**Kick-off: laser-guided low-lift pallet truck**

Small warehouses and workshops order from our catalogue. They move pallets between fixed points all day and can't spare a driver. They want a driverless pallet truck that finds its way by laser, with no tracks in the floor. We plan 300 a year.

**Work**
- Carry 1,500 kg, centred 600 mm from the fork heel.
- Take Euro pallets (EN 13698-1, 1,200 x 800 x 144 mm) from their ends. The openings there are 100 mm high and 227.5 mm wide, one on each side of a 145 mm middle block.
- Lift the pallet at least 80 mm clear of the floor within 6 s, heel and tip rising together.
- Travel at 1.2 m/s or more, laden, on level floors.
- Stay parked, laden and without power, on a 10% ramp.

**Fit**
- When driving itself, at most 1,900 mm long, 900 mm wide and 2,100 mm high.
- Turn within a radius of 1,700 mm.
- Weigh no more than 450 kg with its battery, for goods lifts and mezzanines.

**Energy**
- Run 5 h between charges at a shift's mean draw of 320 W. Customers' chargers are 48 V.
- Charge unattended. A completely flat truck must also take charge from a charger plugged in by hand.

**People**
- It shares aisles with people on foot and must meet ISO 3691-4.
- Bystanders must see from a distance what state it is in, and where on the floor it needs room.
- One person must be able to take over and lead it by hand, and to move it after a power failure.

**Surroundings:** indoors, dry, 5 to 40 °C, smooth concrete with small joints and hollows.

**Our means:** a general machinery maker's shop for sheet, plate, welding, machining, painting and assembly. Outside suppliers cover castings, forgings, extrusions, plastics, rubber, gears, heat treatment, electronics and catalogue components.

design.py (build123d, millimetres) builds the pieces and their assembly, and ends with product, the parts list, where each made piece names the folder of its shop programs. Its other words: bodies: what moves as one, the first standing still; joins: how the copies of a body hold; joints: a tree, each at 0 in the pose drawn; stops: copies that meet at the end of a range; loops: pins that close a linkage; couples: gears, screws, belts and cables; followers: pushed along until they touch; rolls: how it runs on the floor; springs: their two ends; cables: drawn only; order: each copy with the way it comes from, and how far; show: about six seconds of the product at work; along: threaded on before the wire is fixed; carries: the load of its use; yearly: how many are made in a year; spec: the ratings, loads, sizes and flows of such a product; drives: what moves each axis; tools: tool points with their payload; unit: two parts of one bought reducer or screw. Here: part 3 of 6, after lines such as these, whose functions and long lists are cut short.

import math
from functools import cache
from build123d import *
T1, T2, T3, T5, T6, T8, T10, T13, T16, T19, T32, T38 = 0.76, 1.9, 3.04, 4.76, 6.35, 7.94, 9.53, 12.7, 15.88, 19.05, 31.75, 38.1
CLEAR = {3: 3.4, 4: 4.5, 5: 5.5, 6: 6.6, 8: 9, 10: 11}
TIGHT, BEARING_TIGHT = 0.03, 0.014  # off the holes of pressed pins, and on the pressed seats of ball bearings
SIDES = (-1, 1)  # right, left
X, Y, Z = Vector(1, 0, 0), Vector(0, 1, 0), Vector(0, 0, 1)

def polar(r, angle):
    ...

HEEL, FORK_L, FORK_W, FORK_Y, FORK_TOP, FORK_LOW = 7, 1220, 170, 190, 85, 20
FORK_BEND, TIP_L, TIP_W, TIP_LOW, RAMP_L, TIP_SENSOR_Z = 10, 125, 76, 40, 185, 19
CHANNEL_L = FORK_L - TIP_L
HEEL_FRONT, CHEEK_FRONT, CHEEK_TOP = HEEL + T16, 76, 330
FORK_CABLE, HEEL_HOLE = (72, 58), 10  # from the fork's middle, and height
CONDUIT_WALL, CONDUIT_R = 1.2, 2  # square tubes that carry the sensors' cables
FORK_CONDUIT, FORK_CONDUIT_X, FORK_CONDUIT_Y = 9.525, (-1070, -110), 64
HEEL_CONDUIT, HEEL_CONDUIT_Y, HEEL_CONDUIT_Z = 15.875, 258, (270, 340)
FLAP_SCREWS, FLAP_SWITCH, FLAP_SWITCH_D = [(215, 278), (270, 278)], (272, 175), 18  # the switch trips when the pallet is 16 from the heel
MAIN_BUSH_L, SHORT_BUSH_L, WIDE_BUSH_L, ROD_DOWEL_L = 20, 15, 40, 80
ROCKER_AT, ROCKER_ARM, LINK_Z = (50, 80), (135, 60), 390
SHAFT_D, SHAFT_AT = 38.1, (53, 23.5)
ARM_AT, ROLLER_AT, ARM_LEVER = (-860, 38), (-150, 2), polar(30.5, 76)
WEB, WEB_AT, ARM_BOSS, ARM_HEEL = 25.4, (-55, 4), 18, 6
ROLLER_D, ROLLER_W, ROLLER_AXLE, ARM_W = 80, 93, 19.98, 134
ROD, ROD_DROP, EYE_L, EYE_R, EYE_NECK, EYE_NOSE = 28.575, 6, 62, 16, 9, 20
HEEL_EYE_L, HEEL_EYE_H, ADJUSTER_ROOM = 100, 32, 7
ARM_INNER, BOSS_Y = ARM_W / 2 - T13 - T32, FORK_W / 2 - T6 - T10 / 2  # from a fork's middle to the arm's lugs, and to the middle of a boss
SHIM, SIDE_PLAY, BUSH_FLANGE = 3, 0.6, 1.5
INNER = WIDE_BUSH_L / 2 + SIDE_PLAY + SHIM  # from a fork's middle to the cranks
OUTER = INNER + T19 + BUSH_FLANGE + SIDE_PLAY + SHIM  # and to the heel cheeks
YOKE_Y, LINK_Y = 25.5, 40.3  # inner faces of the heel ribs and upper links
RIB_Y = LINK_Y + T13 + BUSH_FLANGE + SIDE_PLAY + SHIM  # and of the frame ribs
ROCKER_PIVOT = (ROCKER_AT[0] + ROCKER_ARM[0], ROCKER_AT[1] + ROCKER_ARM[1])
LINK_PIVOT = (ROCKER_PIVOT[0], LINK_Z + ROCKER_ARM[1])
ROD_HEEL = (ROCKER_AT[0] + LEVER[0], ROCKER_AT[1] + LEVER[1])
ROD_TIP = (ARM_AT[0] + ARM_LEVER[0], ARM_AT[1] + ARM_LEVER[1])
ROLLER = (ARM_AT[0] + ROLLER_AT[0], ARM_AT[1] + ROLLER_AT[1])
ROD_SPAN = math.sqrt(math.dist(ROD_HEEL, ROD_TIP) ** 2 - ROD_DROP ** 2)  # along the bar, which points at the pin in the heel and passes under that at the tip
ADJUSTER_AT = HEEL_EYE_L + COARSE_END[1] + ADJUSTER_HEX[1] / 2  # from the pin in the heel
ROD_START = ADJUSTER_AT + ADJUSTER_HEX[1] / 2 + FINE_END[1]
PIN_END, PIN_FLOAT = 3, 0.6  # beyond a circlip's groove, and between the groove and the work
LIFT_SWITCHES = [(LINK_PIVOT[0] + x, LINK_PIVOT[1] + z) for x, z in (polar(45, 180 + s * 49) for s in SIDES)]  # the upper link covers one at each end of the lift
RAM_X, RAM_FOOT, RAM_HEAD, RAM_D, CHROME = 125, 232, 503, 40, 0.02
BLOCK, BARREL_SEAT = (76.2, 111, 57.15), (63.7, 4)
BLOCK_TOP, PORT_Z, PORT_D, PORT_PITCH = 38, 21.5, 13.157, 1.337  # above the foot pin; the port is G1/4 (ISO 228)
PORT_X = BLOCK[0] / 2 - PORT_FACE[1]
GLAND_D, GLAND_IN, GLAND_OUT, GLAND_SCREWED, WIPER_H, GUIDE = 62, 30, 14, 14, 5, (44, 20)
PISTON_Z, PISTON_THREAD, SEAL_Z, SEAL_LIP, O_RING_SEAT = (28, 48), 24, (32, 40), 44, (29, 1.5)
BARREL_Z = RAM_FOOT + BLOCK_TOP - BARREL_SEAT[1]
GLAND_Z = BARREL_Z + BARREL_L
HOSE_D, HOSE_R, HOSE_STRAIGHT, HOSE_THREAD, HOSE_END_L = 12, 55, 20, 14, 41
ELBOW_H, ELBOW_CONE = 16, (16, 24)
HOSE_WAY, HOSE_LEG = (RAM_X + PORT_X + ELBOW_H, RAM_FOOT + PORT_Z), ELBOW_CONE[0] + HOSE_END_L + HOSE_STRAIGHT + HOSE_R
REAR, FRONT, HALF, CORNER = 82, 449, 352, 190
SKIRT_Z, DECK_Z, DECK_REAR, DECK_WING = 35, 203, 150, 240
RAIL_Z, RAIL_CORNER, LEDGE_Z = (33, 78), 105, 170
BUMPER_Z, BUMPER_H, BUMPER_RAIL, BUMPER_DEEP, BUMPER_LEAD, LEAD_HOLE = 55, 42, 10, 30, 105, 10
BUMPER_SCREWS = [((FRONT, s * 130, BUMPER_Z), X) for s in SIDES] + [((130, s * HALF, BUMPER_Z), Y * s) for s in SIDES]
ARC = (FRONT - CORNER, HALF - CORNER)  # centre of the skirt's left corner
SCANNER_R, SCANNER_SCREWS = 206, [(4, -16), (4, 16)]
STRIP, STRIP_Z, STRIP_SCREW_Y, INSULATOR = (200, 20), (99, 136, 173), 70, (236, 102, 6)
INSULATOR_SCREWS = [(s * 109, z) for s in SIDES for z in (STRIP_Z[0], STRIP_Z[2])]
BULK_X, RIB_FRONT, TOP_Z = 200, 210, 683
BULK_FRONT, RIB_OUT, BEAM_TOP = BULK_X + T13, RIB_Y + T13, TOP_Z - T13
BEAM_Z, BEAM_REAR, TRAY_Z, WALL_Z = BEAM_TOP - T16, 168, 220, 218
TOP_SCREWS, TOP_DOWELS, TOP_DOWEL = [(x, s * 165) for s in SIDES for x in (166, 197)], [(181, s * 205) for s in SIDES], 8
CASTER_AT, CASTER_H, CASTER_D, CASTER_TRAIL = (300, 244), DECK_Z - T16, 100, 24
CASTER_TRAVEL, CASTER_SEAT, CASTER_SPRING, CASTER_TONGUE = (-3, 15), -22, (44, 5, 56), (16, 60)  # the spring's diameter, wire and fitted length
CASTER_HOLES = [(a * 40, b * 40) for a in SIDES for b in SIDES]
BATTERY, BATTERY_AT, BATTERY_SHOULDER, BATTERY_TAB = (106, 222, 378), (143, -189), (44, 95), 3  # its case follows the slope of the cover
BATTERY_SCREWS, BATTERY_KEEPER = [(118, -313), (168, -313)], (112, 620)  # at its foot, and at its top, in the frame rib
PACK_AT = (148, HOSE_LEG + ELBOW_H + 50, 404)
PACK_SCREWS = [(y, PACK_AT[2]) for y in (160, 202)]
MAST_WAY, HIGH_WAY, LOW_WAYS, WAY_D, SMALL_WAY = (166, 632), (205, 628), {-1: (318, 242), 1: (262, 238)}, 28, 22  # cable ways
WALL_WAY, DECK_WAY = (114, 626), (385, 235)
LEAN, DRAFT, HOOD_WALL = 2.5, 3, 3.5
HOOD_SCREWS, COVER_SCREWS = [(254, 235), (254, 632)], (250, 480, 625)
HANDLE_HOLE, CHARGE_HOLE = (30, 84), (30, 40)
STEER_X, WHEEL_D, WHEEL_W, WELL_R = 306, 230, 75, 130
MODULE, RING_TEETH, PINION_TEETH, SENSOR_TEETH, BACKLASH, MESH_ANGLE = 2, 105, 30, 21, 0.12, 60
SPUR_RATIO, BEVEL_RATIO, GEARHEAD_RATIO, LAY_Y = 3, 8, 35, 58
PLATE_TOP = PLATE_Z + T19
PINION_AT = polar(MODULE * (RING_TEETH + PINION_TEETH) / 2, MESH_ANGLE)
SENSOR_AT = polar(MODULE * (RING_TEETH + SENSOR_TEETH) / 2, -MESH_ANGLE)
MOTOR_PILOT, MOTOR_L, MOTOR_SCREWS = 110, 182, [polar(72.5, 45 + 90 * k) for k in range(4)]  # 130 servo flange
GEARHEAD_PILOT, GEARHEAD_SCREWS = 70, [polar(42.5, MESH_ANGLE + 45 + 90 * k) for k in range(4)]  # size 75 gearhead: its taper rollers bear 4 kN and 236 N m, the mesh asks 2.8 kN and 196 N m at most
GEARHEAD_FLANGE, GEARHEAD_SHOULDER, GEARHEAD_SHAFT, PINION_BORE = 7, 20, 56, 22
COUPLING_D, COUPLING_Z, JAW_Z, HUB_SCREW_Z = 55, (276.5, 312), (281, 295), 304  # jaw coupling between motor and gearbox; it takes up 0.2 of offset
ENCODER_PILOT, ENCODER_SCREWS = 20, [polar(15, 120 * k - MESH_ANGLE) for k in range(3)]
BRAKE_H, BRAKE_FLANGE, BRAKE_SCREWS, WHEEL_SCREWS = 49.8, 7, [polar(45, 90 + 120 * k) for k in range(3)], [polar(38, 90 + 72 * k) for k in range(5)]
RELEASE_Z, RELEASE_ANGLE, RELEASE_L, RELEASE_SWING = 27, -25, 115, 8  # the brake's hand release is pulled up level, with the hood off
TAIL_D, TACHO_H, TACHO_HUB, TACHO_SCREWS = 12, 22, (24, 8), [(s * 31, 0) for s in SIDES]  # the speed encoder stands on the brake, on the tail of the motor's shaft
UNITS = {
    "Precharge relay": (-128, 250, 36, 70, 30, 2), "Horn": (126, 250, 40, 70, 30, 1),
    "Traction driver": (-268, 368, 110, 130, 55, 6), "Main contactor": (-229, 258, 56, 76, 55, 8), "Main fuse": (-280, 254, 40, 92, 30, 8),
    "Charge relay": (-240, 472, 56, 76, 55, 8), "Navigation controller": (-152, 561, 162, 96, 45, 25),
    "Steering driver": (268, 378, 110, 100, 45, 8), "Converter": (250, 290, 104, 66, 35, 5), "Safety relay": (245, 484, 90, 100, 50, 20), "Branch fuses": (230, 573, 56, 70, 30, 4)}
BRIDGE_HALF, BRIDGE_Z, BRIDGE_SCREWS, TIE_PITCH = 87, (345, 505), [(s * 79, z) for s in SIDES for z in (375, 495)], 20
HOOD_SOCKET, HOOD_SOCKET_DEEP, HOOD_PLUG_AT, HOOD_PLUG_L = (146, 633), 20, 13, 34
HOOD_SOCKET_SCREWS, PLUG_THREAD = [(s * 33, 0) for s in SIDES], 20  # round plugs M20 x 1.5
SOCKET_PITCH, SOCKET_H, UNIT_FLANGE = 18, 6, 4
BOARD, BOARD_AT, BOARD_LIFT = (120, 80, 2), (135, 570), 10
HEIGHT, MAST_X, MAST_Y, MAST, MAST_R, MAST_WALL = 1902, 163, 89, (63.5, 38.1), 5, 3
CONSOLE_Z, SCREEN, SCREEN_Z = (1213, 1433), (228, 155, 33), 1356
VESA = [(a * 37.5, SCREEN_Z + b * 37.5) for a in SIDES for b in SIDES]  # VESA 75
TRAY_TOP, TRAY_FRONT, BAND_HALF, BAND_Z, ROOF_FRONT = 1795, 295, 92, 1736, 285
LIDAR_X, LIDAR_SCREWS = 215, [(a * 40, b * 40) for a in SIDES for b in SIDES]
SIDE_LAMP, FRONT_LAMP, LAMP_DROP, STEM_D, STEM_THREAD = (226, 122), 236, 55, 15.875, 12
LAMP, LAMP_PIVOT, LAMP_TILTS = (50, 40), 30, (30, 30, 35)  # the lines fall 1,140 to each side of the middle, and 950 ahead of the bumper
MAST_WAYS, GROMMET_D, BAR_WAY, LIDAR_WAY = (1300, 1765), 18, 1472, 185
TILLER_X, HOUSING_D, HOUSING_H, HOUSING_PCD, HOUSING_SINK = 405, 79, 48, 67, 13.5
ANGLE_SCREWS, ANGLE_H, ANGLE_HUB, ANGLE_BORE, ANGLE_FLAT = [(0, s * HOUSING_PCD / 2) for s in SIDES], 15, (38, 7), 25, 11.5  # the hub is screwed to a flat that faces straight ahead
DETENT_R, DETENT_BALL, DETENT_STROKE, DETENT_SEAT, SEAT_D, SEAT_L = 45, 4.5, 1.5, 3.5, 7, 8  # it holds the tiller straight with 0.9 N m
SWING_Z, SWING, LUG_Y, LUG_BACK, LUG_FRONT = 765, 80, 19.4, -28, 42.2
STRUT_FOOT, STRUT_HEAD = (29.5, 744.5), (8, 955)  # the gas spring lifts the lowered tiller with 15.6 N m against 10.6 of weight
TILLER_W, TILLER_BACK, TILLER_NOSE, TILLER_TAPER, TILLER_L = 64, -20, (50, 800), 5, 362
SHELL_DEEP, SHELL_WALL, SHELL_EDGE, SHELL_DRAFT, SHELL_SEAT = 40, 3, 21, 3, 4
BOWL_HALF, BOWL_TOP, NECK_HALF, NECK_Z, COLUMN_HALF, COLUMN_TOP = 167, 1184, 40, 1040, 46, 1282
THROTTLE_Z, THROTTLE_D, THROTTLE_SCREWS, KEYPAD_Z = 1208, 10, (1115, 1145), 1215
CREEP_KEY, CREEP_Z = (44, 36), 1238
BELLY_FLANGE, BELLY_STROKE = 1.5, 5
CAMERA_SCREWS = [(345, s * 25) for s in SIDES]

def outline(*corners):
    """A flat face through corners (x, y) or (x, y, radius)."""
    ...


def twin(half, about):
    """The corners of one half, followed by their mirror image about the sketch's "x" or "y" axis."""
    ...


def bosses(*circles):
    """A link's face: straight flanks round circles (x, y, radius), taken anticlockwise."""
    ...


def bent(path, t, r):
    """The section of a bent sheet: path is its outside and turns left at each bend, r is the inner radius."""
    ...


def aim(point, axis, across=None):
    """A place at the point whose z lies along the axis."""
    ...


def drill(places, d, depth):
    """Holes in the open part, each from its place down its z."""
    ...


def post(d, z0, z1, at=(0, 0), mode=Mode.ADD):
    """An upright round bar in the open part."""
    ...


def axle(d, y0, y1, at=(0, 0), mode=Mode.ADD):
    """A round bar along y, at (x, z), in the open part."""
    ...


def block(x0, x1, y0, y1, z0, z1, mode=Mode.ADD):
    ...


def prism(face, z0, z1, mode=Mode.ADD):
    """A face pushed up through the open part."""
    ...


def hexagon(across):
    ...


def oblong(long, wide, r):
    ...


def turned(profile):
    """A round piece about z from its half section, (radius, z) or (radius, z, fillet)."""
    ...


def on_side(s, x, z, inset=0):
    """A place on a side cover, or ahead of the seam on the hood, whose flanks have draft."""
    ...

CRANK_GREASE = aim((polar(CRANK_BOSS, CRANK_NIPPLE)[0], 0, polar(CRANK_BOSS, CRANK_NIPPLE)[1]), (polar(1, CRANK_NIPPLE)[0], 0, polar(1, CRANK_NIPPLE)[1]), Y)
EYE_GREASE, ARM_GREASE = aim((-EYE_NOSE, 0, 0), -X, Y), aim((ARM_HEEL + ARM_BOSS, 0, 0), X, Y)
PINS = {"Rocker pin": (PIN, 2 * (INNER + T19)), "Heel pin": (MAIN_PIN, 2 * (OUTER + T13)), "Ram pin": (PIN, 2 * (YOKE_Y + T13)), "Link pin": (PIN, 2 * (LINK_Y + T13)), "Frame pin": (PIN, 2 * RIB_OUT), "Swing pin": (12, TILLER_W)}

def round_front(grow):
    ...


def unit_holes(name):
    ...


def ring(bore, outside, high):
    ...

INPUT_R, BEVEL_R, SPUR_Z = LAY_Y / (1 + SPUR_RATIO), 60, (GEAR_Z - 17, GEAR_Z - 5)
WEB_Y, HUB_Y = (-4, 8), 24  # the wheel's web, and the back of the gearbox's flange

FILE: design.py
def make_gearbox_output():
    with BuildPart() as shaft:
        axle(49.96, *WEB_Y)
        axle(100, WEB_Y[1], HUB_Y)
        axle(40, HUB_Y, 100)
        axle(2 * BEVEL_R, LAY_Y + BEVEL_R / BEVEL_RATIO + 0.2, 82)
        drill([aim((x, WEB_Y[1], z), -Y) for x, z in WHEEL_SCREWS], 10, HUB_Y - WEB_Y[1])
    return shaft.part


def make_drive_wheel():
    """About its axle along z."""
    half = WHEEL_W / 2
    with BuildPart() as wheel:
        add(turned([(25, WEB_Y[0]), (86, WEB_Y[0], 6), (88, -half), (95, -half), (95, half), (88, half), (86, WEB_Y[1], 6), (25, WEB_Y[1])]))
        drill([Pos(-x, z, WEB_Y[1]) for x, z in WHEEL_SCREWS], CLEAR[10], WEB_Y[1] - WEB_Y[0])
    return wheel.part


def make_drive_tyre():
    return turned([(95, -WHEEL_W / 2), (WHEEL_D / 2, 2 - WHEEL_W / 2, 5), (WHEEL_D / 2, WHEEL_W / 2 - 2, 5), (95, WHEEL_W / 2)])


def make_traction_stator():
    with BuildPart() as motor:
        prism(oblong(130, 130, 10), 0, 12)
        post(MOTOR_PILOT - 0.04, -5, 0)
        post(120, 12, MOTOR_L)
        block(-32, 32, -92, -45, 85, 150)  # terminal box
        for x in (-15, 15):
            post(16, 150, 150 + SOCKET_H, (x, -78))
        post(22.1, -5, 35, mode=Mode.SUBTRACT)
        post(71, 35, 135, mode=Mode.SUBTRACT)
        post(19.1, 135, MOTOR_L, mode=Mode.SUBTRACT)
        drill([Pos(*at, 12) for at in MOTOR_SCREWS], CLEAR[8], 12)
        drill([Pos(*at, MOTOR_L) for at in BRAKE_SCREWS], 5, 16)
    return motor.part


def make_traction_rotor():
    with BuildPart() as rotor:
        post(22, -55, 36)
        post(70, 35.2, 134.8)
        post(19, 134, MOTOR_L + BRAKE_FLANGE + 24)
        tail = MOTOR_L + BRAKE_H + TACHO_H + TACHO_HUB[1]
        post(TAIL_D - 0.02, MOTOR_L, tail)
        block(TAIL_D / 2 - 1, TAIL_D, -TAIL_D, TAIL_D, tail - TACHO_HUB[1], tail, Mode.SUBTRACT)
        block(0, 13.5, -3, 3, JAW_Z[1] + 0.5 - PLATE_TOP, COUPLING_Z[1] - PLATE_TOP)  # keys DIN 6885
        block(-3, 3, 0, 12, MOTOR_L + BRAKE_FLANGE + 2, MOTOR_L + BRAKE_FLANGE + 20)
    return rotor.part


def make_brake_body():
    with BuildPart() as body:
        add(ring(31, 103, BRAKE_FLANGE))  # the disc rubs on this steel flange
        for at in BRAKE_SCREWS:
            post(9, 0, BRAKE_FLANGE + 14, at)
        add(turned([(15.5, BRAKE_FLANGE + 13.2), (51.5, BRAKE_FLANGE + 13.2), (51.5, BRAKE_H - 1), (50.5, BRAKE_H), (15.5, BRAKE_H)]))
        drill([Pos(*at, BRAKE_H) for at in BRAKE_SCREWS], 5.3, BRAKE_H)
        drill([Pos(*at, BRAKE_H) for at in TACHO_SCREWS], 4, 10)
        drill([aim((*polar(52, RELEASE_ANGLE + s * 90), RELEASE_Z), (*polar(1, RELEASE_ANGLE + s * 90), 0)) for s in SIDES], 6.1, 8)
    return body.part


def make_brake_lever():
    """A yoke on two trunnions along y; inside the brake it draws the plate off the disc."""
    with BuildPart() as lever:
        add(ring(108, 114, 10).translate(-Z * 5))
        block(-60, -7, -60, 60, -5, 5, Mode.SUBTRACT)
        for s in SIDES:
            axle(6, s * 45, s * 55)
        with Locations(Rot(0, 90, 0)):
            add(turned([(0, 55), (4, 55), (4, RELEASE_L - 35), (7, RELEASE_L - 35), (8, RELEASE_L, 5), (0, RELEASE_L)]))
    return lever.part


def make_speed_encoder():
    with BuildPart() as encoder:
        prism(oblong(72, 16, 4), 0, 2)
        post(50, 0, TACHO_H)
        post(18.2, 0, TACHO_H, mode=Mode.SUBTRACT)
        post(30.2, 7.8, 14.2, mode=Mode.SUBTRACT)
        drill([Pos(*at, 2) for at in TACHO_SCREWS], CLEAR[4], 2)
    return encoder.part


def make_speed_encoder_hub():
    (d, high), bore = TACHO_HUB, TAIL_D / 2
    with BuildPart() as hub:
        add(turned([(bore, 2), (9, 2), (9, 8), (15, 8), (15, 14), (9, 14), (9, TACHO_H + 0.5), (d / 2, TACHO_H + 0.5), (d / 2, TACHO_H + high), (bore, TACHO_H + high)]))
        drill([aim((d / 2, 0, TACHO_H + high / 2), X)], 4, d / 2)
    return hub.part


def make_brake_plate():
    with BuildPart() as plate:
        with Locations((0, 0, BRAKE_FLANGE + 7)):
            add(ring(31, 102, 6))
        drill([Pos(*at, BRAKE_H) for at in BRAKE_SCREWS], 9.4, BRAKE_H)
    return plate.part


def make_brake_rotor():
    with BuildPart() as rotor:
        with Locations((0, 0, BRAKE_FLANGE)):
            add(turned([(9.5, 0), (39.5, 0), (39.5, 7), (15, 7), (15, 20), (9.5, 20)]))
        block(-3, 3, 0, 12.3, 0, BRAKE_H, Mode.SUBTRACT)
    return rotor.part


GEARHEAD_L, SERVO_L = 86, 125


def make_steering_stator():
    with BuildPart() as case:
        post(GEARHEAD_PILOT - 0.04, 2.5 - GEARHEAD_SHOULDER, 0)
        prism(oblong(76, 76, 8).rotate(Axis.Z, MESH_ANGLE), 0, GEARHEAD_FLANGE)
        post(72, 0, GEARHEAD_L)
        prism(oblong(60, 60, 7), GEARHEAD_L, GEARHEAD_L + SERVO_L)
        for y in (-12, 12):
            post(14, GEARHEAD_L + SERVO_L, GEARHEAD_L + SERVO_L + SOCKET_H, (0, y))
        post(40.1, -GEARHEAD_SHOULDER, 20, mode=Mode.SUBTRACT)
        post(56, 20, 60, mode=Mode.SUBTRACT)
        post(14.1, 60, GEARHEAD_L + 110, mode=Mode.SUBTRACT)
        post(35, GEARHEAD_L + 20, GEARHEAD_L + 85, mode=Mode.SUBTRACT)
        drill([Pos(*at, GEARHEAD_FLANGE) for at in GEARHEAD_SCREWS], CLEAR[6], GEARHEAD_FLANGE)
    return case.part


def make_steering_rotor():
    with BuildPart() as rotor:  # its foot is the sun gear
        post(14, 40, GEARHEAD_L + 109)
        post(34, GEARHEAD_L + 20.2, GEARHEAD_L + 84.8)
    return rotor.part


def make_gearhead_output():
    r, end, shoulder = PINION_BORE / 2 - 0.01, -GEARHEAD_SHAFT, -GEARHEAD_SHOULDER
    with BuildPart() as carrier:
        add(turned([(0, end), (r - 0.5, end), (r, end + 0.5), (r, shoulder), (20, shoulder), (20, 20.2), (27.5, 20.2), (27.5, 59.8), (7.5, 59.8), (7.5, 39), (0, 39)]))
        block(0, 13.5, -2.99, 2.99, end + 2, shoulder - 2)  # key DIN 6885, 6 x 6
        drill([aim((0, 0, end), -Z)], 8, 19)
    return carrier.part


def make_steering_encoder():
    with BuildPart() as encoder:
        add(turned([(5.05, -10), (9.98, -10), (9.98, 0), (19, 0), (19, 40), (6, 40), (6, 40 + SOCKET_H), (0, 40 + SOCKET_H), (0, 20.2), (8.2, 20.2), (8.2, 14.8), (5.05, 14.8)]))
        drill([aim((*at, 0), -Z) for at in ENCODER_SCREWS], 3, 8)
    return encoder.part


def make_encoder_shaft():
    with BuildPart() as shaft:
        post(9.98, -38, 15)
        post(16, 15, 20)
        block(4.5, 6, -5, 5, -38, -22, Mode.SUBTRACT)
    return shaft.part


def make_load_roller():
    half, seat = ROLLER_W / 2, (47 - BEARING_TIGHT) / 2
    return turned([(seat, -half), (ROLLER_D / 2, -half, 3), (ROLLER_D / 2, half, 3), (seat, half), (seat, half - 14), (20.5, half - 14), (20.5, 14 - half), (seat, 14 - half)])


def make_caster_plate():
    with BuildPart() as plate:
        prism(oblong(104, 104, 8), -6, 0)
        add(turned([(0, -6), (0, -26), (16, -26), (16, -22.1), (10, -22.1), (10, -14), (34, -14), (34, -6)]))
        drill([Pos(*at) for at in CASTER_HOLES], CLEAR[8], 6)
    return plate.part


CASTER_HUB = (-CASTER_TRAIL, CASTER_D / 2 - CASTER_H)
TONGUE_Z = (CASTER_HUB[1] - 8, CASTER_HUB[1] - 8 + CASTER_TONGUE[1])


def make_caster_fork():
    """The yoke slides in the slots of its legs, whose ends are the stops."""
    x, low, top = CASTER_HUB[0], TONGUE_Z[0] + CASTER_TRAVEL[0], TONGUE_Z[1] + CASTER_TRAVEL[1]
    with BuildPart() as fork:
        with BuildSketch(Plane.XZ):
            add(outline((18, -15), (-24, -15), (x - 20, -60, 20), (x - 20, low - 12, 12), (x + 20, low - 12, 12)))
            with Locations((x, (low + top) / 2)):
                Rectangle(CASTER_TONGUE[0] + 0.2, top - low, mode=Mode.SUBTRACT)
        extrude(amount=31, both=True)
        block(-60, 60, -26.5, 26.5, -CASTER_H, CASTER_SEAT, Mode.SUBTRACT)
        post(72, CASTER_SEAT, -14.1)
        post(20.1, CASTER_SEAT, -14, mode=Mode.SUBTRACT)
    return fork.part


def make_caster_yoke():
    x, seat = CASTER_HUB[0], CASTER_SEAT - CASTER_SPRING[2]
    with BuildPart() as yoke:
        with BuildSketch(Plane.XZ):
            add(outline((24, seat), (x - 16, seat), (x - 16, CASTER_HUB[1] - 16, 12), (x + 16, CASTER_HUB[1] - 16, 12), (24, seat - 12)))
        extrude(amount=26.3, both=True)
        block(-60, 60, -22.5, 22.5, -CASTER_H, seat - 6, Mode.SUBTRACT)
        post(32, seat, seat + 4)
        for s in SIDES:
            block(x - CASTER_TONGUE[0] / 2, x + CASTER_TONGUE[0] / 2, s * 22.5, s * 31, *TONGUE_Z)
        axle(15, -26, 26, CASTER_HUB)
    return yoke.part


def make_caster_spring():
    d, wire, fitted = CASTER_SPRING
    return ring(d - 2 * wire, d, fitted)


def make_caster_wheel():
    return turned([(7.55, -22.3), (16, -22.3), (16, -16), (36, -16), (38, -20), (CASTER_D / 2, -20, 4), (CASTER_D / 2, 20, 4), (38, 20), (36, 16), (16, 16), (16, 22.3), (7.55, 22.3)])


# ---------------------------------------------------------------- Bought hydraulics and electrics

PACK_PORT = (HOSE_WAY[0], PACK_AT[1] - 50, PACK_AT[2])


def make_power_pack():
    """Tank below, valve block with gear pump, motor above."""
    x, y, z = PACK_AT
    with BuildPart() as pack:
        block(100, BULK_X, y - 50, y + 50, z - 23, z + 23)
        with Locations((x, y, z)):
            add(turned([(0, -163), (50, -163, 10), (50, -23), (0, -23)]))
            add(turned([(0, 23), (42, 23), (42, 175, 8), (0, 175)]))
        post(14, z + 175, z + 175 + SOCKET_H, (x, y))
        axle(32, y + 50, y + 95, (x, z))  # coil of the lowering valve
        axle(36, y + 36, y + 80, (x, z + 110))  # starting relay
        axle(22, y + 45, y + 62, (x, z - 45))  # filler with breather
        drill([aim((BULK_X, *at), X) for at in PACK_SCREWS], 10, 16)
        drill([aim(PACK_PORT, -Y)], PORT_D, 13)
    return pack.part


def make_hose_elbow():
    """G1/4 (ISO 228) along -z; its cone points along +x."""
    with BuildPart() as elbow:
        post(PORT_D, -12, 0)
        prism(hexagon(19), 0, 6)
        post(16, 6, ELBOW_H + 8)
        with Locations(aim((ELBOW_CONE[1] / 2, 0, ELBOW_H), X)):
            Cylinder(HOSE_THREAD / 2, ELBOW_CONE[1])
        post(5, -12, ELBOW_H + 2.5, mode=Mode.SUBTRACT)
        drill([aim((ELBOW_CONE[1], 0, ELBOW_H), X)], 5, ELBOW_CONE[1])
    return elbow.part


def make_hose_end():
    """Swivel nut and crimped ferrule."""
    with BuildPart() as end:
        prism(hexagon(17), 0, 14)
        post(10, 14, 16)
        post(17, 16, HOSE_END_L)
        post(HOSE_THREAD, 0, ELBOW_CONE[1] - ELBOW_CONE[0], mode=Mode.SUBTRACT)
        post(5, 0, HOSE_END_L, mode=Mode.SUBTRACT)
    return end.part


def make_battery():
    (deep, wide, high), (x, y), (inset, drop) = BATTERY, BATTERY_AT, BATTERY_SHOULDER
    inner, outer, keeper = y + wide / 2, y - wide / 2, BATTERY_KEEPER[1] - TRAY_Z - T6
    with BuildPart() as battery:
        prism(oblong(deep, wide, 6).translate((x, y, 0)), 0, high)
        with BuildSketch(Plane.YZ):
            add(outline((outer, high - drop), (outer + inset, high), (outer, high)))
        extrude(amount=BULK_X, mode=Mode.SUBTRACT)
        block(x - 45, x + 45, outer - 22, y, 0, BATTERY_TAB)
        block(x - 18, x + 18, outer - 22, y, 90, 130)  # plug with both poles and the data lead
        drill([Pos(*at, BATTERY_TAB) for at in BATTERY_SCREWS], CLEAR[6], BATTERY_TAB)
        with BuildSketch(Plane.YZ.offset(BATTERY_KEEPER[0])):
            add(bent([(inner - 20, high), (-RIB_OUT, high), (-RIB_OUT, keeper + 12)], BATTERY_TAB, 3))
        extrude(amount=12, both=True)
        drill([aim((BATTERY_KEEPER[0], -RIB_OUT, keeper), Y)], 8, BATTERY_TAB)
    return battery.part


def unit_sockets(name):
    """(y, z) of the sockets on a unit's front."""
    y, z, w, _, _, count = UNITS[name]
    columns = min(count, w // SOCKET_PITCH)
    rows = math.ceil(count / columns)
    return [(y + (k % columns - (columns - 1) / 2) * SOCKET_PITCH, z + (k // columns - (rows - 1) / 2) * SOCKET_PITCH) for k in range(count)]


def electric_unit(name):
    y, z, w, h, deep, _ = UNITS[name]
    with BuildPart() as unit:
        block(0, UNIT_FLANGE, y - w / 2, y + w / 2, z - h / 2, z + h / 2)
        block(0, deep, y - w / 2, y + w / 2, z - h / 2 + 12, z + h / 2 - 12)
        with Locations(*[aim((deep + SOCKET_H / 2, *at), X) for at in unit_sockets(name)]):
            Cylinder(6.5, SOCKET_H)
        drill([aim((UNIT_FLANGE, *at), X) for at in unit_holes(name)], CLEAR[4], UNIT_FLANGE)
    return unit.part


def make_hood_socket():
    """The hood's leads end in one plug on each side. The frame's leads enter beside it."""
    with BuildPart() as socket:
        prism(oblong(76, 32, 3), 0, UNIT_FLANGE)
        prism(oblong(56, 32, 3), 0, HOOD_SOCKET_DEEP)
        post(PLUG_THREAD, HOOD_SOCKET_DEEP, HOOD_SOCKET_DEEP + 10, (HOOD_PLUG_AT, 0))
        drill([Pos(*at, UNIT_FLANGE) for at in HOOD_SOCKET_SCREWS], CLEAR[4], UNIT_FLANGE)
    return socket.part


def make_hood_plug():
    return turned([(PLUG_THREAD / 2, 0), (13, 0), (13, 14), (11, 16), (11, HOOD_PLUG_L, 2), (0, HOOD_PLUG_L), (0, 10), (PLUG_THREAD / 2, 10)])


def make_mast_plug():
    """It is screwed into the top plate from below, under a post."""
    r = PLUG_THREAD / 2
    with BuildPart() as plug:
        post(2 * r, -16, 12)
        prism(hexagon(24), -4, 0)
    return plug.part


def make_mast_coupling():
    """Angled, with a threaded ring; its leads leave along +x."""
    level = MAST_WAY[1] - BEAM_TOP + 6
    with BuildPart() as coupling:
        add(turned([(PLUG_THREAD / 2, 0), (13, 0), (13, -14), (11, -16), (11, level - 11, 4), (0, level - 11), (0, -10), (PLUG_THREAD / 2, -10)]))
        with Locations(aim((12, 0, level), X)):
            Cylinder(10, 24)
    return coupling.part


@cache
def proximity_switch(d, threaded, long):
    """It looks along -z."""
    r = d / 2
    return turned([(0, 0), (r - 0.5, 0), (r, 0.5), (r, threaded), (r - 1.5, threaded), (r - 1.5, long), (0, long)])


def make_tip_sensor():
    return turned([(0, 0), (8.5, 0), (9, 0.5), (9, 40), (6, 40), (6, 48), (0, 48)])


def make_depth_camera():
    with BuildPart() as camera:  # it looks along +z
        prism(oblong(90, 25, 10), 0, 62)
        drill([Pos(x, 0, 62) for x in (-25, 0, 25)], 11, 1)
        drill([aim((y, 0, 0), -Z) for _, y in CAMERA_SCREWS], 4, 7)
    return camera.part


# ---------------------------------------------------------------- Bought pieces on the outside


def bumper_path(grow):
    return round_front(T5 + grow)


def make_bumper_carrier():
    with BuildPart() as carrier:
        prism(bent(bumper_path(BUMPER_RAIL), BUMPER_RAIL, RAIL_CORNER), BUMPER_Z - BUMPER_H / 2, BUMPER_Z + BUMPER_H / 2)
        drill([aim(Vector(at) + way * (T5 + BUMPER_RAIL), way) for at, way in BUMPER_SCREWS], 5, BUMPER_RAIL)
    return carrier.part

def make_bumper_rubber():
    deep = BUMPER_DEEP - BUMPER_RAIL
    with BuildPart() as rubber:
        prism(bent(bumper_path(BUMPER_DEEP), deep, RAIL_CORNER + BUMPER_RAIL), BUMPER_Z - BUMPER_H / 2, BUMPER_Z + BUMPER_H / 2)
        inner = rubber.faces().filter_by(Plane.XY)
        fillet([e for f in inner for e in f.edges() if e.center().X > REAR + 1 and (abs(e.center().Y) > HALF + T5 + BUMPER_DEEP - 1 or e.center().X > FRONT + T5 + BUMPER_DEEP - 1 or e.geom_type == GeomType.CIRCLE and e.radius > RAIL_CORNER + BUMPER_DEEP - 1)], 15)
    return rubber.part


def make_corner_scanner():
    """It hangs from z = 0 and looks along +x."""
    with BuildPart() as scanner:
        prism(oblong(50, 50, 10), -42, 0)
        add(turned([(0, -73), (20, -73, 4), (23, -42), (0, -42)]))
        drill([Pos(*at) for at in SCANNER_SCREWS], 4, 8)
    return scanner.part


def make_navigation_scanner():
    with BuildPart() as scanner:
        prism(oblong(120, 120, 22), 0, 55)
        chamfer(scanner.edges().group_by(Axis.Z)[-1], 5)
        add(turned([(0, 55), (36, 55), (34, 93, 5), (0, 93)]))
        drill([aim((*at, 0), -Z) for at in LIDAR_SCREWS], 5, 9)
    return scanner.part


SCREEN_FACE = (SCREEN[0] - 14, SCREEN[1] - 14, 3)  # inside the bezel


def make_screen():
    """Its back lies on z = 0."""
    with BuildPart() as screen:
        prism(oblong(*SCREEN[:2], 6), 0, SCREEN[2] - 4)
        prism(oblong(*SCREEN_FACE), 0, SCREEN[2] - 0.5)
        prism(oblong(SCREEN[0] - 30, SCREEN[1] - 30, 1), SCREEN[2] - 2, SCREEN[2], Mode.SUBTRACT)
        drill([aim((y, z - SCREEN_Z, 0), -Z) for y, z in VESA], 4, 9)
    return screen.part


def make_screen_bezel():
    with BuildPart() as bezel:
        prism(oblong(*SCREEN[:2], 6), SCREEN[2] - 4, SCREEN[2])
        chamfer(bezel.edges().group_by(Axis.Z)[-1], 1.5)
        prism(oblong(*SCREEN_FACE), 0, SCREEN[2], Mode.SUBTRACT)
    return bezel.part


def make_screen_glass():
    with BuildPart() as glass:
        prism(oblong(SCREEN[0] - 32.4, SCREEN[1] - 32.4, 1), SCREEN[2] - 2, SCREEN[2] - 0.5)
    return glass.part


def make_light_strip():
    with BuildPart() as strip:
        block(-6, 6, 0, 1.5, -126, 126)
        with Locations(*[(0, 2.2, 20 * k - 110) for k in range(12)]):
            Box(5, 1.6, 5)
    return strip.part


def make_line_projector():
    """About its pivot, which lies along x as its line does; it shines along -z."""
    with BuildPart() as lamp:
        with BuildSketch(Plane.YZ):
            add(outline(*twin([(LAMP[1] / 2, 14, 10), (LAMP[1] / 2, -18, 3)], "y")))
        extrude(amount=LAMP[0] / 2, both=True)
        drill([aim((s * LAMP[0] / 2, 0, 0), X * s) for s in SIDES], 5, 9)
    return lamp.part


def make_projector_lens():
    with BuildPart() as lens:
        with BuildSketch(Plane.YZ):
            add(outline(*twin([(11, -18), (11, -28, 9)], "y")))
        extrude(amount=LAMP[0] / 2 - 3, both=True)
    return lens.part


def snap_bush(hole, wall):
    r = hole / 2 - 0.1
    return turned([(r - 1.2, 1.5), (r + 2, 1.5, 1), (r + 2, 0), (r, 0), (r, -wall), (r + 0.5, -wall), (r - 0.2, -wall - 3), (r - 1.2, -wall - 3)])


def make_skirt_plug():
    with BuildPart() as plug:
        add(snap_bush(WAY_D, T6))
        post(WAY_D, 0, 1.5)
    return plug.part


GROMMETS = {"Grommet": (GROMMET_D, MAST_WALL), "Skirt grommet": (LEAD_HOLE, T6), "Heel grommet": (HEEL_HOLE, T16), "Bulkhead grommet": (WAY_D, T13), "Mast way grommet": (SMALL_WAY, T13),
            "Hose grommet": (WAY_D, T13), "Band grommet": (LEAD_HOLE, T2), "Wall grommet": (SMALL_WAY, T6), "Deck grommet": (WAY_D, T16)}  # hole and wall


def conduit_bush(side, bore):
    plug = side - 2 * CONDUIT_WALL + 0.2
    with BuildPart() as bush:
        prism(oblong(plug, plug, CONDUIT_R - CONDUIT_WALL + 0.1), -8, 0)
        prism(oblong(side - 0.5, side - 0.5, CONDUIT_R), 0, 1.5)
        post(bore, -8, 1.5, mode=Mode.SUBTRACT)
    return bush.part


def make_antenna():
    return turned([(0, -16), (6, -16), (6, 0), (22, 0), (21, 36, 6), (0, 36)])


def panel_piece(d, deep, *head):
    """A round control on a threaded neck; the panel's face is z = 0."""
    return turned([(0, -deep), (d / 2 - 1, -deep), (d / 2 - 1, -14), (d / 2, -14), (d / 2, 0), *head, (0, head[-1][1])])


def make_stop_button():
    return panel_piece(22, 40, (14.75, 0), (14.75, 11), (11, 11), (11, 17), (20, 19), (20, 30, 5), (10, 32))


def make_push_button():
    return panel_piece(22, 40, (14.75, 0), (14.75, 11, 2), (11.5, 11), (11.5, 10), (11, 10), (11, 12.5, 1), (5, 13))


def make_mode_switch():
    """Its key is drawn out, as it is while the truck drives itself."""
    with BuildPart() as switch:
        add(panel_piece(22, 40, (15, 0), (15, 7.5), (13.5, 9), (9.7, 9), (9.7, 8), (9.3, 8), (9.3, 10, 0.6), (5, 10)))
        block(-1, 1, -4, 4, -8, 10, Mode.SUBTRACT)
    return switch.part


def make_service_socket():
    return panel_piece(16, 20, (11, 0), (11, 3), (9.5, 3), (9.5, 10, 2), (4, 10))


def make_side_sensor():
    return panel_piece(30, 30, (24, 0), (24, 4), (19, 9), (12, 9), (12, 6))


def snap_in(hole, deep):
    """A flanged cup with a barb on each long wall."""
    (wide, long), gap = hole, 0.15
    with BuildPart() as cup:
        prism(oblong(wide + 12, long + 12, 6), 0, 2.5)
        block(gap - wide / 2, wide / 2 - gap, gap - long / 2, long / 2 - gap, -deep, 0)
        with BuildSketch(Plane.XZ):
            add(outline(*twin([(wide / 2 + 0.4, -T2), (wide / 2 - gap, -T2 - 5)], "y")))
        extrude(amount=5, both=True)
        prism(oblong(wide - 3, long - 3, 1), 1.5 - deep, 2.5, Mode.SUBTRACT)
    return cup.part


def make_cover_handle():
    return snap_in(HANDLE_HOLE, 18)


CHARGE_CONTACTS = [((0, -9), 6), ((0, 9), 6), ((7, 0), 2.5)]  # plus, minus and pilot


def make_charge_socket():
    """Its sleeve contacts lie deep in narrow bores, where no finger reaches them."""
    with BuildPart() as socket:
        add(snap_in(CHARGE_HOLE, 30))
        prism(oblong(CHARGE_HOLE[0] - 8, CHARGE_HOLE[1] - 8, 3), -29, -3)
        for at, d in CHARGE_CONTACTS:
            drill([Pos(*at, -3)], d, 22)
    return socket.part


def make_charge_cap():
    with BuildPart() as cap:
        prism(oblong(CHARGE_HOLE[0] + 10, CHARGE_HOLE[1] + 10, 5), 2.5, 5.5)
        fillet(cap.edges().group_by(Axis.Z)[-1], 1.5)
        prism(oblong(CHARGE_HOLE[0] - 3, CHARGE_HOLE[1] - 3, 1), -2.5, 2.5)
    return cap.part


# ---------------------------------------------------------------- Bought pieces of the tiller

STRUT_L, STRUT_TUBE, STRUT_NECK = math.dist(STRUT_FOOT, STRUT_HEAD), 105, 16


def strut_eye(way):
    with BuildPart() as eye:
        axle(16, -5, 5)
        block(-5, 5, -5, 5, 0, way * STRUT_NECK)
        axle(8.1, -5, 5, mode=Mode.SUBTRACT)
    return eye.part


def make_gas_spring_tube():
    with BuildPart() as tube:
        add(strut_eye(-1))
        add(turned([(0, -STRUT_NECK), (9, -STRUT_NECK, 3), (9, -STRUT_NECK - STRUT_TUBE, 2), (4.05, -STRUT_NECK - STRUT_TUBE), (4.05, -STRUT_NECK - 6), (0, -STRUT_NECK - 6)]))
    return tube.part


def make_gas_spring_rod():
    with BuildPart() as rod:
        add(strut_eye(1))
        post(8, STRUT_NECK, STRUT_L - STRUT_NECK - 68)
    return rod.part


def make_tiller_sensor():
    """Its rim reaches over the spindle's nut."""
    r = HOUSING_D / 2 - 0.5
    with BuildPart() as sensor:
        add(turned([(16.1, -ANGLE_H), (r, -ANGLE_H), (r, 0), (28, 0), (28, -8), (16.1, -8), (16.1, -10), (18.2, -10), (18.2, -13), (16.1, -13)]))
        drill([Pos(*at) for at in ANGLE_SCREWS], CLEAR[4], ANGLE_H)
    return sensor.part


def make_tiller_sensor_hub():
    r, (d, high) = ANGLE_BORE / 2, ANGLE_HUB
    with BuildPart() as hub:
        add(turned([(r, -ANGLE_H - high), (d / 2, -ANGLE_H - high), (d / 2, -ANGLE_H - 0.3), (16, -ANGLE_H - 0.3), (16, -12.8), (18, -12.8), (18, -10.2), (16, -10.2), (16, -8.5), (r, -8.5)]))
        drill([aim((d / 2, 0, -ANGLE_H - high / 2), X)], 4, d / 2)
    return hub.part


def make_detent_body():
    with BuildPart() as body:
        add(turned([(0, -18), (3.4, -18), (4, -17.4), (4, -0.6), (3.4, 0), (2.22, 0), (2.22, -0.27), (2.3, -0.27), (2.3, -11), (0, -11)]))
        prism(hexagon(4), -18, -14.8, Mode.SUBTRACT)
    return body.part


def make_detent_ball():
    with BuildPart() as ball:
        with Locations((0, 0, DETENT_STROKE - DETENT_BALL / 2)):
            Sphere(DETENT_BALL / 2)
    return ball.part


def make_throttle():
    back = TILLER_BACK - 4
    with BuildPart() as throttle:
        block(back, TILLER_BACK, -12, 12, THROTTLE_SCREWS[0] - 10, THROTTLE_Z)
        block(back, 17, -26, 26, THROTTLE_Z - 14, THROTTLE_Z + 14)
        axle(THROTTLE_D + 0.1, -26, 26, (0, THROTTLE_Z), Mode.SUBTRACT)
        drill([aim((back, 0, z), -X) for z in THROTTLE_SCREWS], CLEAR[4], 4)
    return throttle.part


def make_throttle_wings():
    with BuildPart() as wings:
        with BuildSketch(Plane.XZ.offset(COLUMN_HALF + 2), Plane.XZ.offset(-COLUMN_HALF - 16)):
            add(bosses((0, 0, 12), (-26, 0, 5)))
            add(bosses((0, 0, 12), (26, 0, 5)))
        extrude(amount=14)
        axle(THROTTLE_D, -COLUMN_HALF - 3, COLUMN_HALF + 3)
    return wings.part


def make_belly_switch():
    """The shells close round its neck."""
    with BuildPart() as switch:
        block(-13, 13, -13, 13, 0, BELLY_FLANGE)
        block(-10, 10, -10, 10, -4, 0)
        block(-13, 13, -13, 13, -16, -SHELL_WALL - 0.8)
        block(-5.1, 5.1, -5.1, 5.1, -6, BELLY_FLANGE, Mode.SUBTRACT)
        block(-7.2, 7.2, -7.2, 7.2, -9.5 - BELLY_STROKE, -6, Mode.SUBTRACT)
    return switch.part


def make_belly_pad():
    under = BELLY_FLANGE + BELLY_STROKE
    with BuildPart() as pad:
        prism(oblong(64, 78, 18), 2, 24)
        fillet(pad.edges().group_by(Axis.Z)[-1], 12)
        prism(oblong(59, 73, 15.5), 2, under, Mode.SUBTRACT)
        block(-5, 5, -5, 5, -6, under)
        block(-7, 7, -7, 7, -9, -6)
    return pad.part


def make_creep_key():
    with BuildPart() as key:
        prism(oblong(*CREEP_KEY, 4), 0, 2)
        prism(oblong(CREEP_KEY[0] - 8, CREEP_KEY[1] - 8, 3), 2, 4)
    return key.part


def make_key_pad():
    with BuildPart() as pad:  # lift, lower and horn
        prism(oblong(40, 62, 5), 0, 2)
        for y in (-19, 0, 19):
            prism(oblong(28, 13, 4).translate(Y * y), 2, 4)
    return pad.part


# ---------------------------------------------------------------- Where each copy sits; of a pair, the right one comes first

HERE = [Pos()]
FORKS = [s * FORK_Y for s in SIDES]
DRIVE, TILLER = Pos(STEER_X, 0, 0), Pos(TILLER_X, 0, 0)
CASTERS = [Pos(CASTER_AT[0], s * CASTER_AT[1], CASTER_H) for s in SIDES]
CORNERS = [Pos(ARC[0], s * ARC[1], 0) * Rot(0, 0, 45 * s - 45) for s in SIDES]
POSTS = [Pos(MAST_X, s * MAST_Y, 0) * Rot(0, 0, 90 - 90 * s) for s in SIDES]
BARS = [at * Pos(0, MAST[1] / 2, 0) for at in POSTS]
LAMP_BRACKETS = [Pos(SIDE_LAMP[0], s * SIDE_LAMP[1], TRAY_TOP - T6) * Rot(0, 0, 90 - 90 * s) for s in SIDES] + [Pos(FRONT_LAMP, 0, TRAY_TOP - T6 - LAMP_DROP) * Rot(0, 0, -90)]
LAMPS = [at * Pos(0, 0, -LAMP_PIVOT) * Rot(tilt, 0, 0) for at, tilt in zip(LAMP_BRACKETS, LAMP_TILTS)]
HOOD_SOCKETS = [aim((BULK_FRONT, s * HOOD_SOCKET[0], HOOD_SOCKET[1]), X, Y * s) for s in SIDES]
MOTOR, SERVO, ENCODER = (DRIVE * Pos(*at, PLATE_TOP) for at in ((0, 0), PINION_AT, SENSOR_AT))
BOARD_PLACE = aim((BULK_FRONT + BOARD_LIFT, *BOARD_AT), X, Y)
ROD_TILT = math.degrees(math.atan2(ROD_HEEL[1] - ROD_TIP[1], ROD_HEEL[0] - ROD_TIP[0]) + math.atan2(ROD_DROP, ROD_SPAN))
RODS = [Pos(ROD_HEEL[0], y, ROD_HEEL[1]) * Rot(0, -ROD_TILT, 0) for y in FORKS]
STRUT_WAY = Vector(STRUT_HEAD[0] - STRUT_FOOT[0], 0, STRUT_HEAD[1] - STRUT_FOOT[1]).normalized()
FRONT_SHELL, REAR_SHELL = TILLER * aim((0, 0, 0), X, Y), TILLER * aim((0, 0, 0), -X, -Y)


def side_view(at, y=0):
    """The place of a point (x, z) of the side view."""
    return Pos(at[0], y, at[1])


def pair(at, gap, middles=(0,)):
    """Two upright places at (x, z), that far to each side of every middle."""
    return [side_view(at, y + s * gap) for y in middles for s in SIDES]


def outward(at, gap, middles=(0,)):
    """The same, each with its z pointing away from the middle."""
    return [aim((at[0], y + s * gap, at[1]), Y * s, X) for y in middles for s in SIDES]


def across(at, start=0, middles=(0,)):
    """A place whose z points along +y, from that far beside every middle."""
    return [aim((at[0], y + start, at[1]), Y, X) for y in middles]


def below(place, spots, z):
    return [place * aim((*at, z), -Z, X) for at in spots]


def above(place, spots, z):
    return [place * Pos(*at, z) for at in spots]


def ends(tubes, span):
    """Both ends of each tube, with z pointing out."""
    return [end for at in tubes for end in (at * Rot(180, 0, 0), at * Pos(0, 0, span[1] - span[0]))]


def inside(places):
    """Behind a panel that is a side cover."""
    return [at * aim((0, 0, -T2), -Z, X) for at in places]


PIN_AT = {"Rocker pin": across(ROCKER_PIVOT, 0, FORKS), "Heel pin": across(ROCKER_AT, 0, FORKS), "Ram pin": across((RAM_X, RAM_HEAD)), "Link pin": across((ROCKER_AT[0], LINK_Z)),
          "Frame pin": across((RAM_X, RAM_FOOT)) + across(LINK_PIVOT), "Swing pin": across((TILLER_X, SWING_Z))}


def clips(pin):
    return [at * aim((0, 0, s * (PINS[pin][1] / 2 + PIN_FLOAT + 0.05)), Z * s, X) for at in PIN_AT[pin] for s in SIDES]


AT = {
    **PIN_AT, **{pin + " circlip": clips(pin) for pin in PINS},
    # Fork frame
    "Heel plate": [Pos(HEEL, 0, 0)],
    "Fork": [Pos(HEEL, y, 0) for y in FORKS],
    "Fork boss": pair(ARM_AT, BOSS_Y, FORKS),
    "Fork pin": across(ARM_AT, 0, FORKS),
    "Fork lock pin": [aim((ARM_AT[0] - 25, y + BOSS_Y, ARM_AT[1]), X) for y in FORKS],
    "Fork tip": [Pos(HEEL - CHANNEL_L, y, FORK_TOP) for y in FORKS],
    "Fork nose": [Pos(HEEL - CHANNEL_L, y, TIP_LOW) for y in FORKS],
    "Heel cheek": pair((0, 0), OUTER + T13 / 2, FORKS),
    "Heel rib": pair((0, 0), YOKE_Y + T13 / 2),
    "Lift guard": HERE,
    "Fork conduit": (FORK_CONDUITS := [aim((FORK_CONDUIT_X[0], s * (FORK_Y + FORK_CONDUIT_Y), FORK_TOP - T6 - FORK_CONDUIT / 2), X, Y) for s in SIDES]),
    "Heel conduit": (HEEL_CONDUITS := pair((HEEL_FRONT + HEEL_CONDUIT / 2, HEEL_CONDUIT_Z[0]), HEEL_CONDUIT_Y)),
    "Fork conduit bush": ends(FORK_CONDUITS, FORK_CONDUIT_X),
    "Heel conduit bush": ends(HEEL_CONDUITS, HEEL_CONDUIT_Z),
    "Heel grommet": [aim((HEEL_FRONT, s * (FORK_Y + FORK_CABLE[0]), FORK_CABLE[1]), X) for s in SIDES],
    "Right flap": [Pos(HEEL, 0, 0)],
    "Left flap": [Pos(HEEL, 0, 0)],
    "Flap screw": [aim((HEEL - T1, s * y, z), -X) for s in SIDES for y, z in FLAP_SCREWS],
    "Pallet switch": [aim((HEEL + 0.5, s * FLAP_SWITCH[0], FLAP_SWITCH[1]), X) for s in SIDES],
    "Pallet switch nut": [aim((HEEL_FRONT, s * FLAP_SWITCH[0], FLAP_SWITCH[1]), X) for s in SIDES],
    "Tip sensor": [aim((HEEL - FORK_L + 0.3, y, TIP_LOW + TIP_SENSOR_Z), X) for y in FORKS],
    "Tip sensor nut": [aim((HEEL - FORK_L + T5, y, TIP_LOW + TIP_SENSOR_Z), X) for y in FORKS],
    # Linkage
    "Crank": (CRANKS := pair(ROCKER_AT, INNER + T19 / 2, FORKS)),
    "Crank nipple": [at * CRANK_GREASE for at in CRANKS],
    "Cross shaft": [side_view(ROCKER_AT) * side_view(SHAFT_AT)],
    "Crank bush": outward(ROCKER_AT, INNER + T19, FORKS),
    "Heel shim": outward(ROCKER_AT, OUTER - SHIM, FORKS),
    "Rocker shim": outward(ROCKER_PIVOT, INNER - SHIM, FORKS),
    "Link shim": outward(LINK_PIVOT, RIB_Y - SHIM),
    "Eye shim": outward(ROD_HEEL, INNER - SHIM, FORKS),
    "Crank dowel": across(ROD_HEEL, -ROD_DOWEL_L / 2, FORKS),
    "Upper link": pair((ROCKER_AT[0], LINK_Z), LINK_Y + T13 / 2),
    "Link bush": [at for s in SIDES for at in (aim((ROCKER_AT[0], s * LINK_Y, LINK_Z), -Y * s), aim((LINK_PIVOT[0], s * (LINK_Y + T13), LINK_PIVOT[1]), Y * s))],
    "Push rod": [at * Pos(-ROD_START, 0, 0) for at in RODS],
    "Rod eye": (TIP_EYES := [at * Pos(-ROD_SPAN, 0, ROD_DROP) for at in RODS]),
    "Heel eye": (HEEL_EYES := [at * Rot(0, 0, 180) for at in RODS]),
    "Rod adjuster": [at * aim((-ADJUSTER_AT, 0, 0), X, Y) for at in RODS],
    "Eye nut": [at * aim((-HEEL_EYE_L, 0, 0), -X, Y) for at in RODS],
    "Rod nut": [at * aim((-ROD_START, 0, 0), X, Y) for at in RODS],
    "Eye nipple": [at * EYE_GREASE for eyes in zip(TIP_EYES, HEEL_EYES) for at in eyes],
    "Eye bush": [at for y in FORKS for end in (ROD_TIP, ROD_HEEL) for at in across(end, y - WIDE_BUSH_L / 2)],
    "Arm cheek": pair(ARM_AT, (ARM_W - T13) / 2, FORKS),
    "Arm web": [side_view(ARM_AT, y) * side_view(WEB_AT) for y in FORKS],
    "Arm lug": (ARM_LUGS := pair(ARM_AT, ARM_INNER + T32 / 2, FORKS)),
    "Arm nipple": [at * ARM_GREASE for at in ARM_LUGS],
    "Arm bush": outward(ARM_AT, ARM_W / 2, FORKS),
    "Arm inner bush": [at * Rot(180, 0, 0) for at in outward(ARM_AT, ARM_INNER, FORKS)],
    "Arm dowel": across(ROD_TIP, -ROD_DOWEL_L / 2, FORKS),
    "Roller axle": across(ROLLER, 0, FORKS),
    "Axle pin": pair((ROLLER[0], ROLLER[1] - 16), (ARM_W - T13) / 2, FORKS),
    "Roller spacer": outward(ROLLER, ROLLER_W / 2, FORKS),
    "Load roller": across(ROLLER, 0, FORKS),
    "Roller bearing inner": outward(ROLLER, ROLLER_W / 2 - 14, FORKS),
    "Roller bearing outer": outward(ROLLER, ROLLER_W / 2 - 14, FORKS),
    # Cylinder and power pack
    "Cylinder base": [Pos(RAM_X, 0, RAM_FOOT)],
    "Cylinder barrel": [Pos(RAM_X, 0, BARREL_Z)],
    "Cylinder gland": [Pos(RAM_X, 0, GLAND_Z)],
    "Plunger": [Pos(RAM_X, 0, BARREL_Z)],
    "Piston": [Pos(RAM_X, 0, BARREL_Z)],
    "Piston seal": [aim((RAM_X, 0, BARREL_Z + SEAL_Z[1]), -Z)],
    "Piston O-ring": [Pos(RAM_X, 0, BARREL_Z + PISTON_Z[1] - O_RING_SEAT[1] / 2)],
    "Wiper": [Pos(RAM_X, 0, GLAND_Z + GLAND_OUT - WIPER_H)],
    "Gland bush": [Pos(RAM_X, 0, GLAND_Z + GLAND_OUT - WIPER_H - GUIDE[1])],
    "Base bush": outward((RAM_X, RAM_FOOT), BLOCK[1] / 2),
    "Plunger bush": across((RAM_X, RAM_HEAD), -15),
    "Hose elbow": (ELBOWS := [aim((RAM_X + PORT_X, 0, RAM_FOOT + PORT_Z), X, Y), aim(PACK_PORT, -Y, -Z)]),
    "Hose end": [at * aim((ELBOW_CONE[0], 0, ELBOW_H), X, Z) for at in ELBOWS],
    "Hose grommet": across(HOSE_WAY, RIB_OUT),
    "Lift switch": [place for at in LIFT_SWITCHES for place in across(at, RIB_Y - SHIM)],  # set 2 from the link, after shimming
    "Lift switch nut": [place for at in LIFT_SWITCHES for place in across(at, RIB_OUT)],
    "Power pack": HERE,
    "Power pack screw": [aim((BULK_FRONT, *at), X) for at in PACK_SCREWS],
    # Drive frame
    "Deck": [Pos(0, 0, DECK_Z)],
    "Skirt": HERE, "Bumper rail": HERE, "Bumper carrier": HERE, "Bumper rubber": HERE,
    "Bumper screw": [aim(Vector(at) - way * T6, -way) for at, way in BUMPER_SCREWS],
    "Skirt grommet": [aim((FRONT - T6, BUMPER_LEAD, BUMPER_Z), -X)],
    "Skirt plug": outward(ROCKER_PIVOT, HALF),
    "Skirt stay": [Pos(REAR + T6 / 2, 0, 0) * Rot(0, 0, 90 - 90 * s) for s in SIDES],
    "Ledge": [at * Pos(0, 0, z) for at in CORNERS for z in (RAIL_Z[1], LEDGE_Z - T5)],
    "Corner scanner": (SCANNERS := [at * Rot(0, 0, 45) * Pos(SCANNER_R, 0, LEDGE_Z - T5) for at in CORNERS]),
    "Scanner screw": [at for scanner in SCANNERS for at in above(scanner, SCANNER_SCREWS, T5)],
    "Caster plate": CASTERS, "Caster fork": CASTERS, "Caster yoke": CASTERS,
    "Caster spring": [at * Pos(0, 0, CASTER_SEAT - CASTER_SPRING[2]) for at in CASTERS],
    "Caster wheel": [at * side_view(CASTER_HUB) * aim((0, 0, 0), Y) for at in CASTERS],
    "Caster screw": [at for caster in CASTERS for at in below(caster, CASTER_HOLES, -6)],
    "Rocker lug": pair(ROCKER_PIVOT, FORK_Y),
    "Lug bush": across(ROCKER_PIVOT, -WIDE_BUSH_L / 2, FORKS),
    "Right bulkhead": [Pos(BULK_X, 0, 0)],
    "Left bulkhead": [Pos(BULK_X, 0, 0)],
    "Frame rib": pair((0, 0), RIB_Y + T13 / 2),
    "Top beam": [Pos(0, 0, BEAM_TOP)],
    "Top dowel": above(Pos(), TOP_DOWELS, BEAM_TOP - 14),
    "Rear wall": [Pos(REAR + T6 / 2, 0, 0) * Rot(0, 0, 90 - 90 * s) for s in SIDES],
    "Battery tray": [Pos(0, 0, TRAY_Z)],
    "Hood tab": [on_side(s, *at, HOOD_WALL) for s in SIDES for at in HOOD_SCREWS],
    "Bulkhead grommet": [aim((BULK_FRONT, s * y, z), X) for s in SIDES for y, z in (HIGH_WAY, LOW_WAYS[s])],
    "Mast way grommet": [aim((BULK_FRONT, s * MAST_Y, MAST_WAY[1]), X) for s in SIDES],
    "Wall grommet": [aim((REAR, s * WALL_WAY[0], WALL_WAY[1]), -X) for s in SIDES],
    "Deck grommet": pair((DECK_WAY[0], DECK_Z), DECK_WAY[1]),
    "Insulator": [Pos(FRONT, 0, 0)],
    "Insulator screw": [aim((FRONT + INSULATOR[2], *at), X) for at in INSULATOR_SCREWS],
    "Insulator sleeve": [aim((FRONT, *at), X) for at in (*INSULATOR_SCREWS, *[(s * STRIP_SCREW_Y, z) for z in STRIP_Z for s in SIDES])],
    "Charging strip": [Pos(FRONT + INSULATOR[2], 0, z) for z in STRIP_Z],
    "Strip screw": [aim((FRONT, s * STRIP_SCREW_Y, z), -X) for z in STRIP_Z for s in SIDES],
    # Electrics
    "Battery": [Pos(0, 0, TRAY_Z + T6)],
    "Battery screw": above(Pos(), BATTERY_SCREWS, TRAY_Z + T6 + BATTERY_TAB),
    "Keeper washer": outward(BATTERY_KEEPER, RIB_OUT + BATTERY_TAB)[:1],
    "Keeper screw": outward(BATTERY_KEEPER, RIB_OUT + BATTERY_TAB + 1.6)[:1],
    **{name: [Pos(BULK_FRONT, 0, 0)] for name in UNITS},
    "Unit screw": [aim((BULK_FRONT + UNIT_FLANGE, *at), X) for name in UNITS for at in unit_holes(name)],
    "Cable bridge": [Pos(BULK_FRONT, 0, 0)],
    "Bridge screw": [aim((BULK_FRONT + T2, *at), X) for at in BRIDGE_SCREWS],
    "Hood socket": HOOD_SOCKETS,
    "Socket screw": [at for socket in HOOD_SOCKETS for at in above(socket, HOOD_SOCKET_SCREWS, UNIT_FLANGE)],
    "Hood plug": [at * Pos(HOOD_PLUG_AT, 0, HOOD_SOCKET_DEEP) for at in HOOD_SOCKETS],
